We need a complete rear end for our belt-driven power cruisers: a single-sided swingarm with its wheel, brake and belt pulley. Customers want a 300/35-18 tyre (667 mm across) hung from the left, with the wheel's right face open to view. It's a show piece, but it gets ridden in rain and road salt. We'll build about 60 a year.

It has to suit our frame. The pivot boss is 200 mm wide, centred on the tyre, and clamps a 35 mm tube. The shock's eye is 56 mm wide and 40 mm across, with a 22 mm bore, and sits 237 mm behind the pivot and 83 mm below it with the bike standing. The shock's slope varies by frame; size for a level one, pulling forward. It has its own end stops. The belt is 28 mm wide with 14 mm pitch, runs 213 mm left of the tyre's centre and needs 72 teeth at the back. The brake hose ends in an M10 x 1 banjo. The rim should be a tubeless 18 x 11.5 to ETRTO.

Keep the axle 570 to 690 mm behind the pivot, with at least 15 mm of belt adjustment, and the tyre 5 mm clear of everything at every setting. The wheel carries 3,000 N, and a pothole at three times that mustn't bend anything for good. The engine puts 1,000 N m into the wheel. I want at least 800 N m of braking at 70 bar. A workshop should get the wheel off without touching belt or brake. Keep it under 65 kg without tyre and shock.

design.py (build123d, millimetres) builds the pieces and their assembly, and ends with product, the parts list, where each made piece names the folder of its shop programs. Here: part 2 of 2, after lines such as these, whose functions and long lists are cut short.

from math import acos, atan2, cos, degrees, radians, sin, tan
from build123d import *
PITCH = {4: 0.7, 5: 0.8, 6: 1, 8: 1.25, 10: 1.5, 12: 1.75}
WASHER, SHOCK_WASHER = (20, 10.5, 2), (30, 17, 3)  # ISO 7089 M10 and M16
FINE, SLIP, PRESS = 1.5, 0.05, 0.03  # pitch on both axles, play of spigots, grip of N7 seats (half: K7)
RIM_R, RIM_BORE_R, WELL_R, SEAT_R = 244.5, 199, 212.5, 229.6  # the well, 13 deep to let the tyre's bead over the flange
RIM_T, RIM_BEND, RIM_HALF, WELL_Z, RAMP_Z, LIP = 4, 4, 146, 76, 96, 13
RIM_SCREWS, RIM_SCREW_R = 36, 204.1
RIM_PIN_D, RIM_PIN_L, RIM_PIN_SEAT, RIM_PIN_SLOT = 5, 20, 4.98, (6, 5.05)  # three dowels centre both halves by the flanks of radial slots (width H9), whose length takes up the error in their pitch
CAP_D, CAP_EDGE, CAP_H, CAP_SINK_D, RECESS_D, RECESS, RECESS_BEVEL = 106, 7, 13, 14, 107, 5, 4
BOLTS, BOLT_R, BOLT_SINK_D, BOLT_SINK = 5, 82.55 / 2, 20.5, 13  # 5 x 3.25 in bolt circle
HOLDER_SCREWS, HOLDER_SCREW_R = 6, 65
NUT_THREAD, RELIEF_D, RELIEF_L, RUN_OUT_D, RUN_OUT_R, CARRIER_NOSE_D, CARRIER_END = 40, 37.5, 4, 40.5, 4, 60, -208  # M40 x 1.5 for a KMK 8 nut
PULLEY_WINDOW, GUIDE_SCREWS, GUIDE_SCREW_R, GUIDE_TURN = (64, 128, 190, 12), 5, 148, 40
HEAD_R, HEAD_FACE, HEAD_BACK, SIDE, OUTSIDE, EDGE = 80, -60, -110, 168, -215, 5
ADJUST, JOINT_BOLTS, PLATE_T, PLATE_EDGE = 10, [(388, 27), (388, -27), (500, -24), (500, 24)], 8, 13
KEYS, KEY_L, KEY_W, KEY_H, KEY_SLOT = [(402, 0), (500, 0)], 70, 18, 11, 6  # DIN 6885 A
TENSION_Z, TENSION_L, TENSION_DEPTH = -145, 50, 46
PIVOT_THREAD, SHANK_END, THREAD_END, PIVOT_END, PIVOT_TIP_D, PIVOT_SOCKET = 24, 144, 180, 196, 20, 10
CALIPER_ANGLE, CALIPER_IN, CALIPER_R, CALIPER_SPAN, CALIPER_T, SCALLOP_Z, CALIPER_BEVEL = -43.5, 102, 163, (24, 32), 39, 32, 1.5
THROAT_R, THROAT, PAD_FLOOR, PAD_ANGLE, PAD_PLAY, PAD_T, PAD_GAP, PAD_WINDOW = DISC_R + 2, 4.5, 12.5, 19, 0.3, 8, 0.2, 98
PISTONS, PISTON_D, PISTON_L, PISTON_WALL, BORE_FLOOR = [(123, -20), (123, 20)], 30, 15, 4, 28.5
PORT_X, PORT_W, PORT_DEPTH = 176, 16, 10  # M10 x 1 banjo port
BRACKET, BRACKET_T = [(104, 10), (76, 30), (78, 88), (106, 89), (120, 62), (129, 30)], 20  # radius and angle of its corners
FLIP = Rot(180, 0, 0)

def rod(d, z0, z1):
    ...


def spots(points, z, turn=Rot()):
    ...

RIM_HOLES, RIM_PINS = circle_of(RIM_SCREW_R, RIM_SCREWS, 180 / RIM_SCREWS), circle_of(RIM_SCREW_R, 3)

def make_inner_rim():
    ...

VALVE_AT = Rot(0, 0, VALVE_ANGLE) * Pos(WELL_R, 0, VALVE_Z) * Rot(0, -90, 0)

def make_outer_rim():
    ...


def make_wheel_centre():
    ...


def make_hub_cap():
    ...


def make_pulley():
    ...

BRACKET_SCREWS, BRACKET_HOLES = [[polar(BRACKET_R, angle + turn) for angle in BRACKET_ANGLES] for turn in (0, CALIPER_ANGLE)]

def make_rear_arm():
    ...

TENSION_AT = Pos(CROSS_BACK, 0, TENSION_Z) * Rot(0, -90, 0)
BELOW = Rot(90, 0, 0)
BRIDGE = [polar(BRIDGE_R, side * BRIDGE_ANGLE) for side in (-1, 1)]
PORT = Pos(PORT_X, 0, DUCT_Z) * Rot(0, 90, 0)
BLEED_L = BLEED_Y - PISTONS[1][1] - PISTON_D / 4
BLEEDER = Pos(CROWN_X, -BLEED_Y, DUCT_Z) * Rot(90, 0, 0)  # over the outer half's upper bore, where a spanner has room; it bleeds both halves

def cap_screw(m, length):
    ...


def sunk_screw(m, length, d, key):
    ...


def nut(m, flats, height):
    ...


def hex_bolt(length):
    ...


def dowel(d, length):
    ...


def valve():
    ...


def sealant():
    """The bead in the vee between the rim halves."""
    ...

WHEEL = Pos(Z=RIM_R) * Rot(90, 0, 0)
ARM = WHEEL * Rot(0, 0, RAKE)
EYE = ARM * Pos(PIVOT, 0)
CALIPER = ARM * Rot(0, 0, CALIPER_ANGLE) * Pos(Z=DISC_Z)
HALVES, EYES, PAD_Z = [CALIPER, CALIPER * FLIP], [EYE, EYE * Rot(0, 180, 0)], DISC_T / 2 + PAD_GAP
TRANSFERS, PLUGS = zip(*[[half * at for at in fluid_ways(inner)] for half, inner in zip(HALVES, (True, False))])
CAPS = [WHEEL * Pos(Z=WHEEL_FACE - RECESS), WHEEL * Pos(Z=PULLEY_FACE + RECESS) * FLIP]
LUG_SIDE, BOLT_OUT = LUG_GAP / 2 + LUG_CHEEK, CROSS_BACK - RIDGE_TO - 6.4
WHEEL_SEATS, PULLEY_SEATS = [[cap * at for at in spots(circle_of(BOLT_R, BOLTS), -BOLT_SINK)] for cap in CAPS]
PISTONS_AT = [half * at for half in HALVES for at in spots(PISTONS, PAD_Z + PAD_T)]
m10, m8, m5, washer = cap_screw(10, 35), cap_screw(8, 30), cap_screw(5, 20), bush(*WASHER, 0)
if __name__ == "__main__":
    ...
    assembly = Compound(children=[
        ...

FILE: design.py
        *[CALIPER * at * cap_screw(10, 50) for at in spots(BRIDGE, -SCALLOP_Z, FLIP)],  # Bridge screw
        *[CALIPER * at * (hex_bolt(50) + rod(11, -32.5, 0)) for at in spots(BRACKET_SCREWS, CALIPER_T - BRACKET_T, FLIP)],  # Caliper screw
        WHEEL * make_outer_rim(),  # Outer rim-1
        WHEEL * FLIP * make_inner_rim(),  # Inner rim-1
        *[WHEEL * at * m5 for at in spots(RIM_HOLES, -RIM_T, FLIP)],  # Rim screw
        *[WHEEL * at * dowel(RIM_PIN_D, RIM_PIN_L) for at in spots(RIM_PINS, -RIM_T - 1)],  # Rim pin
        WHEEL * sealant(),  # Rim sealant-1
        WHEEL * VALVE_AT * valve(),  # Valve-1
        WHEEL * VALVE_AT * Pos(Z=0.1) * nut(8, 11, 4),  # Valve nut-1
        WHEEL * VALVE_AT * Pos(Z=14) * (rod(9.5, 0, 9) - rod(7.7, 0, 6)),  # Valve cap-1
        *[at * Pos(Z=WASHER[2]) * m10 for at in WHEEL_SEATS],  # Wheel bolt
        *[at * make_hub_cap() for at in CAPS],  # Hub cap
        *[at * Pos(Z=CAP_H - 0.28) * sunk_screw(6, 30, 13.44, 4) for at in CAPS],  # Cap screw
        WHEEL * make_pulley(),  # Pulley-1
        WHEEL * make_wheel_centre(),  # Wheel centre-1
        ARM * make_rear_arm(),  # Rear arm-1
    ])

    def copies(name, count):
        return [f"{name}-{k + 1}" for k in range(count)]

    def point(place):
        return [round(v, 3) for v in place.position]

    def way(place):
        return [round(v, 5) for v in place.z_axis.direction]

    def put(names, source, travel):
        return {"put": names if isinstance(names, list) else [names], "from": source, "travel": travel}

    def made(name, material, finish, *threads):
        return {name: {"folder": name.lower().replace(" ", "_"), "material": material, "finish": finish, "threads": list(threads)}}

    def thread(male, d, pitch, z0, z1):
        return {"male": male, "d": d, "pitch": pitch, "from": [0, 0, z0], "to": [0, 0, z1]}

    RIGHT, LEFT, BACK, DOWNWARD = [0, -1, 0], [0, 1, 0], way(ARM * TENSION_AT), way(ARM * BELOW)
    AL, STEEL, STAINLESS = "aluminium 6061-T6", "alloy steel 42CrMo4", "stainless steel 304"
    MIRROR = "polished aluminium"
    TURNS, NUT_TURNS = [round(360 * travel / PITCH[10]) for travel in (ADJUST, BOLT_OUT - 5)]
    PAD_BACK, PISTON_BACK = [round(PAD_Z + PAD_T - floor, 2) for floor in (PAD_FLOOR, BORE_FLOOR - PISTON_L)]
    pistons, seals, wipers, dowels = copies("Piston", 4), copies("Piston seal", 4), copies("Dust seal", 4), copies("Drive pin", 2 * BOLTS)
    washers = copies("Washer", 4 + 2 * BOLTS)
    lug_washers, wheel_washers, pulley_washers = washers[:4], washers[4:4 + BOLTS], washers[4 + BOLTS:]

    def filled_half(k, name, side):
        return [put(name, side, 0), put(f"Duct plug-{k + 1}", way(PLUGS[k]), 20),
                *[put(names[2 * k:2 * k + 2], side, 40) for names in (seals, wipers, pistons)]]

    product = {
        "name": "Single-sided swingarm with wheel and brake", "yearly": 60, "part_of": "motorcycle", "stands": False,
        "mounted": ["Pivot sleeve-1"],  # the sleeve is clamped in the motorcycle's pivot boss, which is not drawn
        "pieces": {
            **made("Front arm", AL, MIRROR, {**thread(False, 10, PITCH[10], 0, 0), "from": point(TENSION_AT), "to": point(TENSION_AT * Pos(Z=-TENSION_DEPTH))}),
            **made("Rear arm", AL, MIRROR), **made("Shock lug", STEEL, "zinc steel"),
            **made("Wheel centre", AL, MIRROR), **made("Outer rim", AL, MIRROR), **made("Inner rim", AL, MIRROR),
            **made("Hub cap", AL, MIRROR), **made("Bearing holder", AL, MIRROR), **made("Pivot cap", AL, MIRROR), **made("Clamp plate", "steel C45", "zinc steel"),
            **made("Pivot axle", STEEL, "zinc steel", *[thread(True, PIVOT_THREAD, FINE, s * THREAD_END, s * (SHANK_END + FINE)) for s in (-1, 1)]),
            **made("Pivot sleeve", STEEL, "zinc steel"), **made("Pivot collar", STEEL, "zinc steel"),
            **made("Shock sleeve", STEEL, "zinc steel"), **made("Hub spacer", STAINLESS, "stainless steel"),
            **made("Wheel axle", STEEL, "zinc steel"), **made("Drive carrier", "steel C45", "zinc steel"),
            **made("Brake disc", "stainless steel 420", "stainless steel"), **made("Pulley", AL, "aluminium"), **made("Pulley flange", AL, "aluminium"),
            **made("Inner caliper", AL, MIRROR), **made("Outer caliper", AL, MIRROR), **made("Piston", STAINLESS, "stainless steel"),
            # All aluminium pieces are clear anodised, with fits and clamped faces masked
            # Screws that carry load are class 10.9, washers 300 HV; all without a locking nut are set with threadlocker, which is not drawn
            # Torques in N m: joint bolts 100, wheel, pulley and lug screws 65, bridge screws 45, pivot nuts 150, shock nut 80
            **{name: {"bought": size, "finish": "chrome"} for name, size in {
                "Pivot nut": "ISO10511 M24x1.5", "Set screw": "ISO4026 M6x16", "Lug screw": "ISO4762 M10x35", "Shock bolt": "ISO4762 M16x130", "Shock nut": "ISO7040 M16",
                "Tension bolt": "ISO4017 M10x50", "Lock nut": "ISO4035 M10", "Washer": "ISO7089 M10", "Shock washer": "ISO7089 M16", "Joint bolt": "ISO4762 M12x80",
                "Holder screw": "ISO4762 M8x30", "Disc screw": "ISO7380 M10x20", "Flange screw": "ISO7380 M4x10", "Pulley bolt": "ISO4762 M10x35",
                "Bridge screw": "ISO4762 M10x50", "Rim screw": "ISO4762 M5x20", "Wheel bolt": "ISO4762 M10x35", "Cap screw": "ISO10642 M6x30"}.items()},
            "Caliper screw": {"bought": "fitted bolt DIN 609 M10x50, class 10.9", "material": STEEL, "finish": "zinc steel", "threads": [thread(True, 10, PITCH[10], -32.5, -50)]},
            "Drive pin": {"bought": "ISO2338 12x24"}, "Rim pin": {"bought": "ISO2338 5x20"}, "Transfer seal": {"bought": "ORING 4x1.5", "material": "rubber EPDM"},
            **{f"{name} bearing {ring}": {"bought": size, "material": "bearing steel 100Cr6", "finish": "steel"} for ring in ("inner", "outer") for name, size in {
                "Pivot": "sealed double-row cylindrical roller bearing NNF 5005 25x47x30",
                "Wheel": "ball bearing 6210 2RS C3 50x90x20", "Drive": "double-row ball bearing 3010 2RS C3 50x80x23"}.items()},
            "Pivot circlip": {"bought": "circlip DIN 472 47x1.75", "material": "spring steel", "finish": "blackened steel", "flexible": True},
            "Hub circlip": {"bought": "circlip DIN 472 90x3", "material": "spring steel", "finish": "blackened steel", "flexible": True},
            "Key": {"bought": "parallel key DIN 6885 A 18x11x70", "material": "steel C45", "finish": "steel"},
            "Axle nut": {"bought": "self-locking shaft nut KMK 8 M40x1.5", "material": "steel C45", "finish": "zinc steel", "threads": [thread(False, NUT_THREAD, FINE, 0, 11)]},
            "Piston seal": {"bought": "square-section EPDM caliper seal for a 30 piston", "material": "rubber EPDM", "finish": "black rubber"},
            "Dust seal": {"bought": "EPDM caliper wiper ring for a 30 piston", "material": "rubber EPDM", "finish": "black rubber"},
            "Duct plug": {"bought": "expander sealing plug 4x5.2", "material": STAINLESS, "finish": "stainless steel"},
            "Pad pin": {"bought": "pad pin 4.8x55 with M6 thread and socket head", "material": STAINLESS, "finish": "stainless steel", "threads": [thread(True, 6, PITCH[6], 0, -8)]},
            "Pad spring": {"bought": "cross-shaped pad spring, 25 N", "material": "stainless spring steel 301", "finish": "stainless steel", "flexible": True},
            "Brake pad": {"bought": "sintered brake pad", "material": "sintered bronze", "finish": "dark grey paint"},
            "Bleeder": {"bought": "bleed nipple M6x1", "material": STAINLESS, "finish": "stainless steel", "threads": [thread(True, 6, 1, -6, 2)]},
            "Rim sealant": {"bought": "silicone rim sealant", "material": "silicone", "finish": "grey rubber"},
            "Valve": {"bought": "clamp-in tubeless valve with seal, for an 8.3 hole", "material": "brass C360", "finish": "chrome",
                      "threads": [thread(True, 8, 0.75, 0, 10), thread(True, 7.7, 0.794, 13, 19)]},
            "Valve nut": {"bought": "valve nut M8x0.75", "material": "brass C360", "finish": "chrome", "threads": [thread(False, 8, 0.75, 0, 4)]},
            "Valve cap": {"bought": "valve cap 8V1", "material": "brass C360", "finish": "chrome", "threads": [thread(False, 7.7, 0.794, 0, 6)]},
        },
        "bodies": {
            "pivot": ["Pivot axle-1"],
            "front arm": ["Front arm-1", "Shock lug-1", "Shock sleeve-1", "Shock bolt-1", "Shock nut-1", "Clamp plate-1", *lug_washers, *copies("Pivot circlip", 2),
                          *copies("Pivot bearing outer", 2), *copies("Lug screw", 4), *copies("Shock washer", 2), *copies("Key", 2), *copies("Joint bolt", 4)],
            "tension bolt": ["Tension bolt-1"], "lock nut": ["Lock nut-1"],
            "rear arm": ["Rear arm-1", "Bearing holder-1", "Wheel bearing outer-1", "Drive bearing outer-1", "Hub circlip-1", "Inner caliper-1", "Outer caliper-1",
                         "Transfer seal-1", "Bleeder-1", "Pad spring-1", *seals, *wipers, *copies("Holder screw", HOLDER_SCREWS),
                         *[copy for name in ("Duct plug", "Pad pin", "Bridge screw", "Caliper screw") for copy in copies(name, 2)]],
            "wheel": ["Wheel axle-1", "Wheel bearing inner-1", "Drive bearing inner-1", "Hub spacer-1", "Drive carrier-1", "Axle nut-1", "Brake disc-1", "Pulley-1",
                      "Pulley flange-1", "Wheel centre-1", "Outer rim-1", "Inner rim-1", "Rim sealant-1", "Valve-1", "Valve nut-1", "Valve cap-1",
                      *copies("Disc screw", BOLTS), *copies("Flange screw", GUIDE_SCREWS), *copies("Pulley bolt", BOLTS), *copies("Wheel bolt", BOLTS),
                      *copies("Rim screw", RIM_SCREWS), *copies("Hub cap", 2), *copies("Cap screw", 2), *copies("Rim pin", 3), *dowels, *wheel_washers, *pulley_washers],
            "inner pad": ["Brake pad-1"], "outer pad": ["Brake pad-2"], **{name.lower(): [name] for name in pistons},
        },
        "joins": [["Rim sealant-1", "Outer rim-1", "glue"], ["Rim sealant-1", "Inner rim-1", "glue"],
                  ["Duct plug-1", "Inner caliper-1", "press"], ["Duct plug-2", "Outer caliper-1", "press"],
                  *[[ring, "Front arm-1", "press"] for ring in copies("Pivot bearing outer", 2)], *[[pin, "Wheel centre-1", "press"] for pin in copies("Rim pin", 3)],
                  *[[pin, "Wheel axle-1" if k < BOLTS else "Drive carrier-1", "press"] for k, pin in enumerate(dowels)],
                  *[[f"{name} bearing outer-1", "Bearing holder-1", "press"] for name in ("Wheel", "Drive")]],
        "joints": [
            # The shock absorber, which is supplied loose and is not drawn, springs the arm and stops it at both ends
            {"name": "swing", "type": "hinge", "on": "pivot", "moves": "front arm", "at": point(EYE), "axis": LEFT, "range": [0, 8], "holds_by": "load"},
            # The four joint bolts are slackened a turn before the adjuster moves, and the lock nut is run down again after it
            {"name": "tension", "type": "screw", "on": "front arm", "moves": "tension bolt", "at": point(ARM * TENSION_AT), "axis": BACK, "pitch": PITCH[10],
             "range": [-TURNS, TURNS], "after": {"lock nut": TURNS}},
            {"name": "lock nut", "type": "screw", "on": "tension bolt", "moves": "lock nut", "at": point(ARM * TENSION_AT), "axis": BACK, "pitch": PITCH[10], "range": [0, NUT_TURNS]},
            {"name": "adjust", "type": "slide", "on": "front arm", "moves": "rear arm", "at": point(ARM * Pos(*KEYS[0], -SIDE)), "axis": BACK,
             "range": [-ADJUST, ADJUST], "holds_by": ["Clamp plate-1", "Rear arm-1"]},
            {"name": "wheel", "type": "hinge", "on": "rear arm", "moves": "wheel", "at": point(WHEEL), "axis": LEFT},
            # The pads are new: as they wear, they and the pistons advance 3 further; the seals draw the pistons back
            *[{"name": name, "type": "slide", "on": "rear arm", "moves": name, "at": point(CALIPER * Pos(PISTONS[0][0], 0)), "axis": axis, "range": [PAD_BACK, PAD_GAP], "holds_by": "load"}
              for name, axis in (("inner pad", LEFT), ("outer pad", RIGHT))],
            *[{"name": name.lower(), "type": "slide", "on": "rear arm", "moves": name.lower(), "at": point(at), "axis": way(at * FLIP), "range": [PISTON_BACK, PAD_GAP], "holds_by": "load"}
              for name, at in zip(pistons, PISTONS_AT)],
        ],
        "followers": [{"joint": "adjust", "between": ["Rear arm-1", "Tension bolt-1"], "toward": -1},  # the belt pulls the rear arm forward
                      {"joint": "inner pad", "between": ["Brake pad-1", *pistons[:2]], "pushed": True},
                      {"joint": "outer pad", "between": ["Brake pad-2", *pistons[2:]], "pushed": True}],
        "bends": [["Pad spring-1", pad] for pad in copies("Brake pad", 2)],
        "stops": [{"joint": "inner pad", "at": PAD_GAP, "between": ["Brake pad-1", "Brake disc-1"]}, {"joint": "outer pad", "at": PAD_GAP, "between": ["Brake pad-2", "Brake disc-1"]}],
        "order": [
            put("Front arm-1", RIGHT, 0),
            # Two circlips trap the right bearing; the left one is drawn in by the nuts until its inner ring meets the collar
            put("Pivot circlip-1", LEFT, 20), *[put([f"Pivot bearing inner-{k}", f"Pivot bearing outer-{k}"], side, 60) for k, side in ((1, RIGHT), (2, LEFT))],
            put("Pivot circlip-2", RIGHT, 40), put("Pivot collar-3", LEFT, 20), put("Pivot collar-4", RIGHT, 20),
            put("Pivot sleeve-1", DOWNWARD, 60), put("Pivot axle-1", RIGHT, 400),
            *[put(f"{name}-{k}", side, 70) for name in ("Pivot collar", "Pivot nut", "Pivot cap") for k, side in ((1, RIGHT), (2, LEFT))], put(copies("Set screw", 2), DOWNWARD, 30),
            put("Shock lug-1", DOWNWARD, 40), put(lug_washers, DOWNWARD, 60), put(copies("Lug screw", 4), DOWNWARD, 90), put("Shock sleeve-1", DOWNWARD, 40),
            put("Shock washer-1", RIGHT, 20), put("Shock bolt-1", RIGHT, 150), put("Shock washer-2", LEFT, 60), put("Shock nut-1", LEFT, 60), put(copies("Key", 2), LEFT, 20),
            {"group": "tensioner", "steps": [put("Tension bolt-1", BACK, 0), put("Lock nut-1", [-v for v in BACK], 60)]}, put("@tensioner", BACK, 70),
            put("Rear arm-1", LEFT, 170), put("Clamp plate-1", LEFT, 30), put(copies("Joint bolt", 4), LEFT, 90),
            {"group": "hub", "steps": [put("Bearing holder-1", RIGHT, 0), put(["Wheel bearing inner-1", "Wheel bearing outer-1"], RIGHT, 40), put("Hub circlip-1", RIGHT, 20),
                                       put("Hub spacer-1", LEFT, 90), put(["Drive bearing inner-1", "Drive bearing outer-1"], LEFT, 30)]},
            put("@hub", RIGHT, 80), put(copies("Holder screw", HOLDER_SCREWS), RIGHT, 70),
            {"group": "axle", "steps": [put("Wheel axle-1", RIGHT, 0), put(dowels[:BOLTS], RIGHT, 30)]}, put("@axle", RIGHT, 220),
            {"group": "rotor", "steps": [put("Drive carrier-1", RIGHT, 0), put(dowels[BOLTS:], LEFT, 30), put("Brake disc-1", RIGHT, 50), put(copies("Disc screw", BOLTS), RIGHT, 50)]},
            put("@rotor", LEFT, 110), put("Axle nut-1", LEFT, 30),
            {"group": "outer half", "steps": [*filled_half(1, "Outer caliper-1", RIGHT), put("Bleeder-1", way(HALVES[1] * BLEEDER), 20)]},
            {"group": "caliper", "steps": [*filled_half(0, "Inner caliper-1", LEFT), put("Transfer seal-1", LEFT, 10), put("@outer half", LEFT, 30), put(copies("Bridge screw", 2), LEFT, 70)]},
            put("@caliper", DOWNWARD, 180), put(copies("Caliper screw", 2), LEFT, 130),
            put(copies("Brake pad", 2), way(CALIPER * PORT), 65), put("Pad spring-1", way(CALIPER * PORT), 35), put(copies("Pad pin", 2), RIGHT, 60),
            {"group": "pulley", "steps": [put("Pulley-1", RIGHT, 0), put("Pulley flange-1", RIGHT, 20), put(copies("Flange screw", GUIDE_SCREWS), RIGHT, 20)]},
            put("@pulley", LEFT, 50), put(pulley_washers, LEFT, 30), put(copies("Pulley bolt", BOLTS), LEFT, 60),
            {"group": "wheel", "steps": [put("Wheel centre-1", LEFT, 0), put(copies("Rim pin", 3), LEFT, 20), put("Outer rim-1", LEFT, 170), put("Inner rim-1", LEFT, 20), put(copies("Rim screw", RIM_SCREWS), LEFT, 180),
                                         {"put": ["Rim sealant-1"], "in_place": "poured"},  # laid as a bead from a cartridge
                                         put("Valve-1", way(WHEEL * VALVE_AT * FLIP), 60), put("Valve nut-1", way(WHEEL * VALVE_AT), 30), put("Valve cap-1", way(WHEEL * VALVE_AT), 20)]},
            put("@wheel", RIGHT, 400), put(wheel_washers, RIGHT, 160), put(copies("Wheel bolt", BOLTS), RIGHT, 180),
            *[put(f"{name}-{k}", side, 160) for name in ("Hub cap", "Cap screw") for k, side in ((1, RIGHT), (2, LEFT))],
        ],
        "show": [{"move": {"wheel": 360, "swing": 8}, "seconds": 2, "steady": True}, {"move": {"wheel": 720, "swing": 0}, "seconds": 2, "steady": True},
                 {"move": {"wheel": 840}, "seconds": 1.2}, {"move": {name.lower(): 0.95 * PAD_GAP for name in pistons}, "seconds": 0.6}],
        "carries": [{"on": ["Outer rim-1", "Inner rim-1"], "newtons": 3000, "way": [0, 0, 1]}],
        "spec": {"size": [910, None, 2 * RIM_R], "mates": [["Inner caliper-1", "M10x1"]],
                 "loads": [{"joint": "wheel", "newton_metres": 1000}, {"in": "Inner caliper-1", "bar": 70}, {"in": "Outer caliper-1", "bar": 70}],
                 "flows": [{"of": "brake fluid", "bar": 70, "bore": 2, "in": point(CALIPER * PORT * Pos(Z=-PORT_DEPTH / 2)),
                            "out": point(HALVES[1] * BLEEDER * Pos(Z=-BLEED_L / 2))}]},
    }
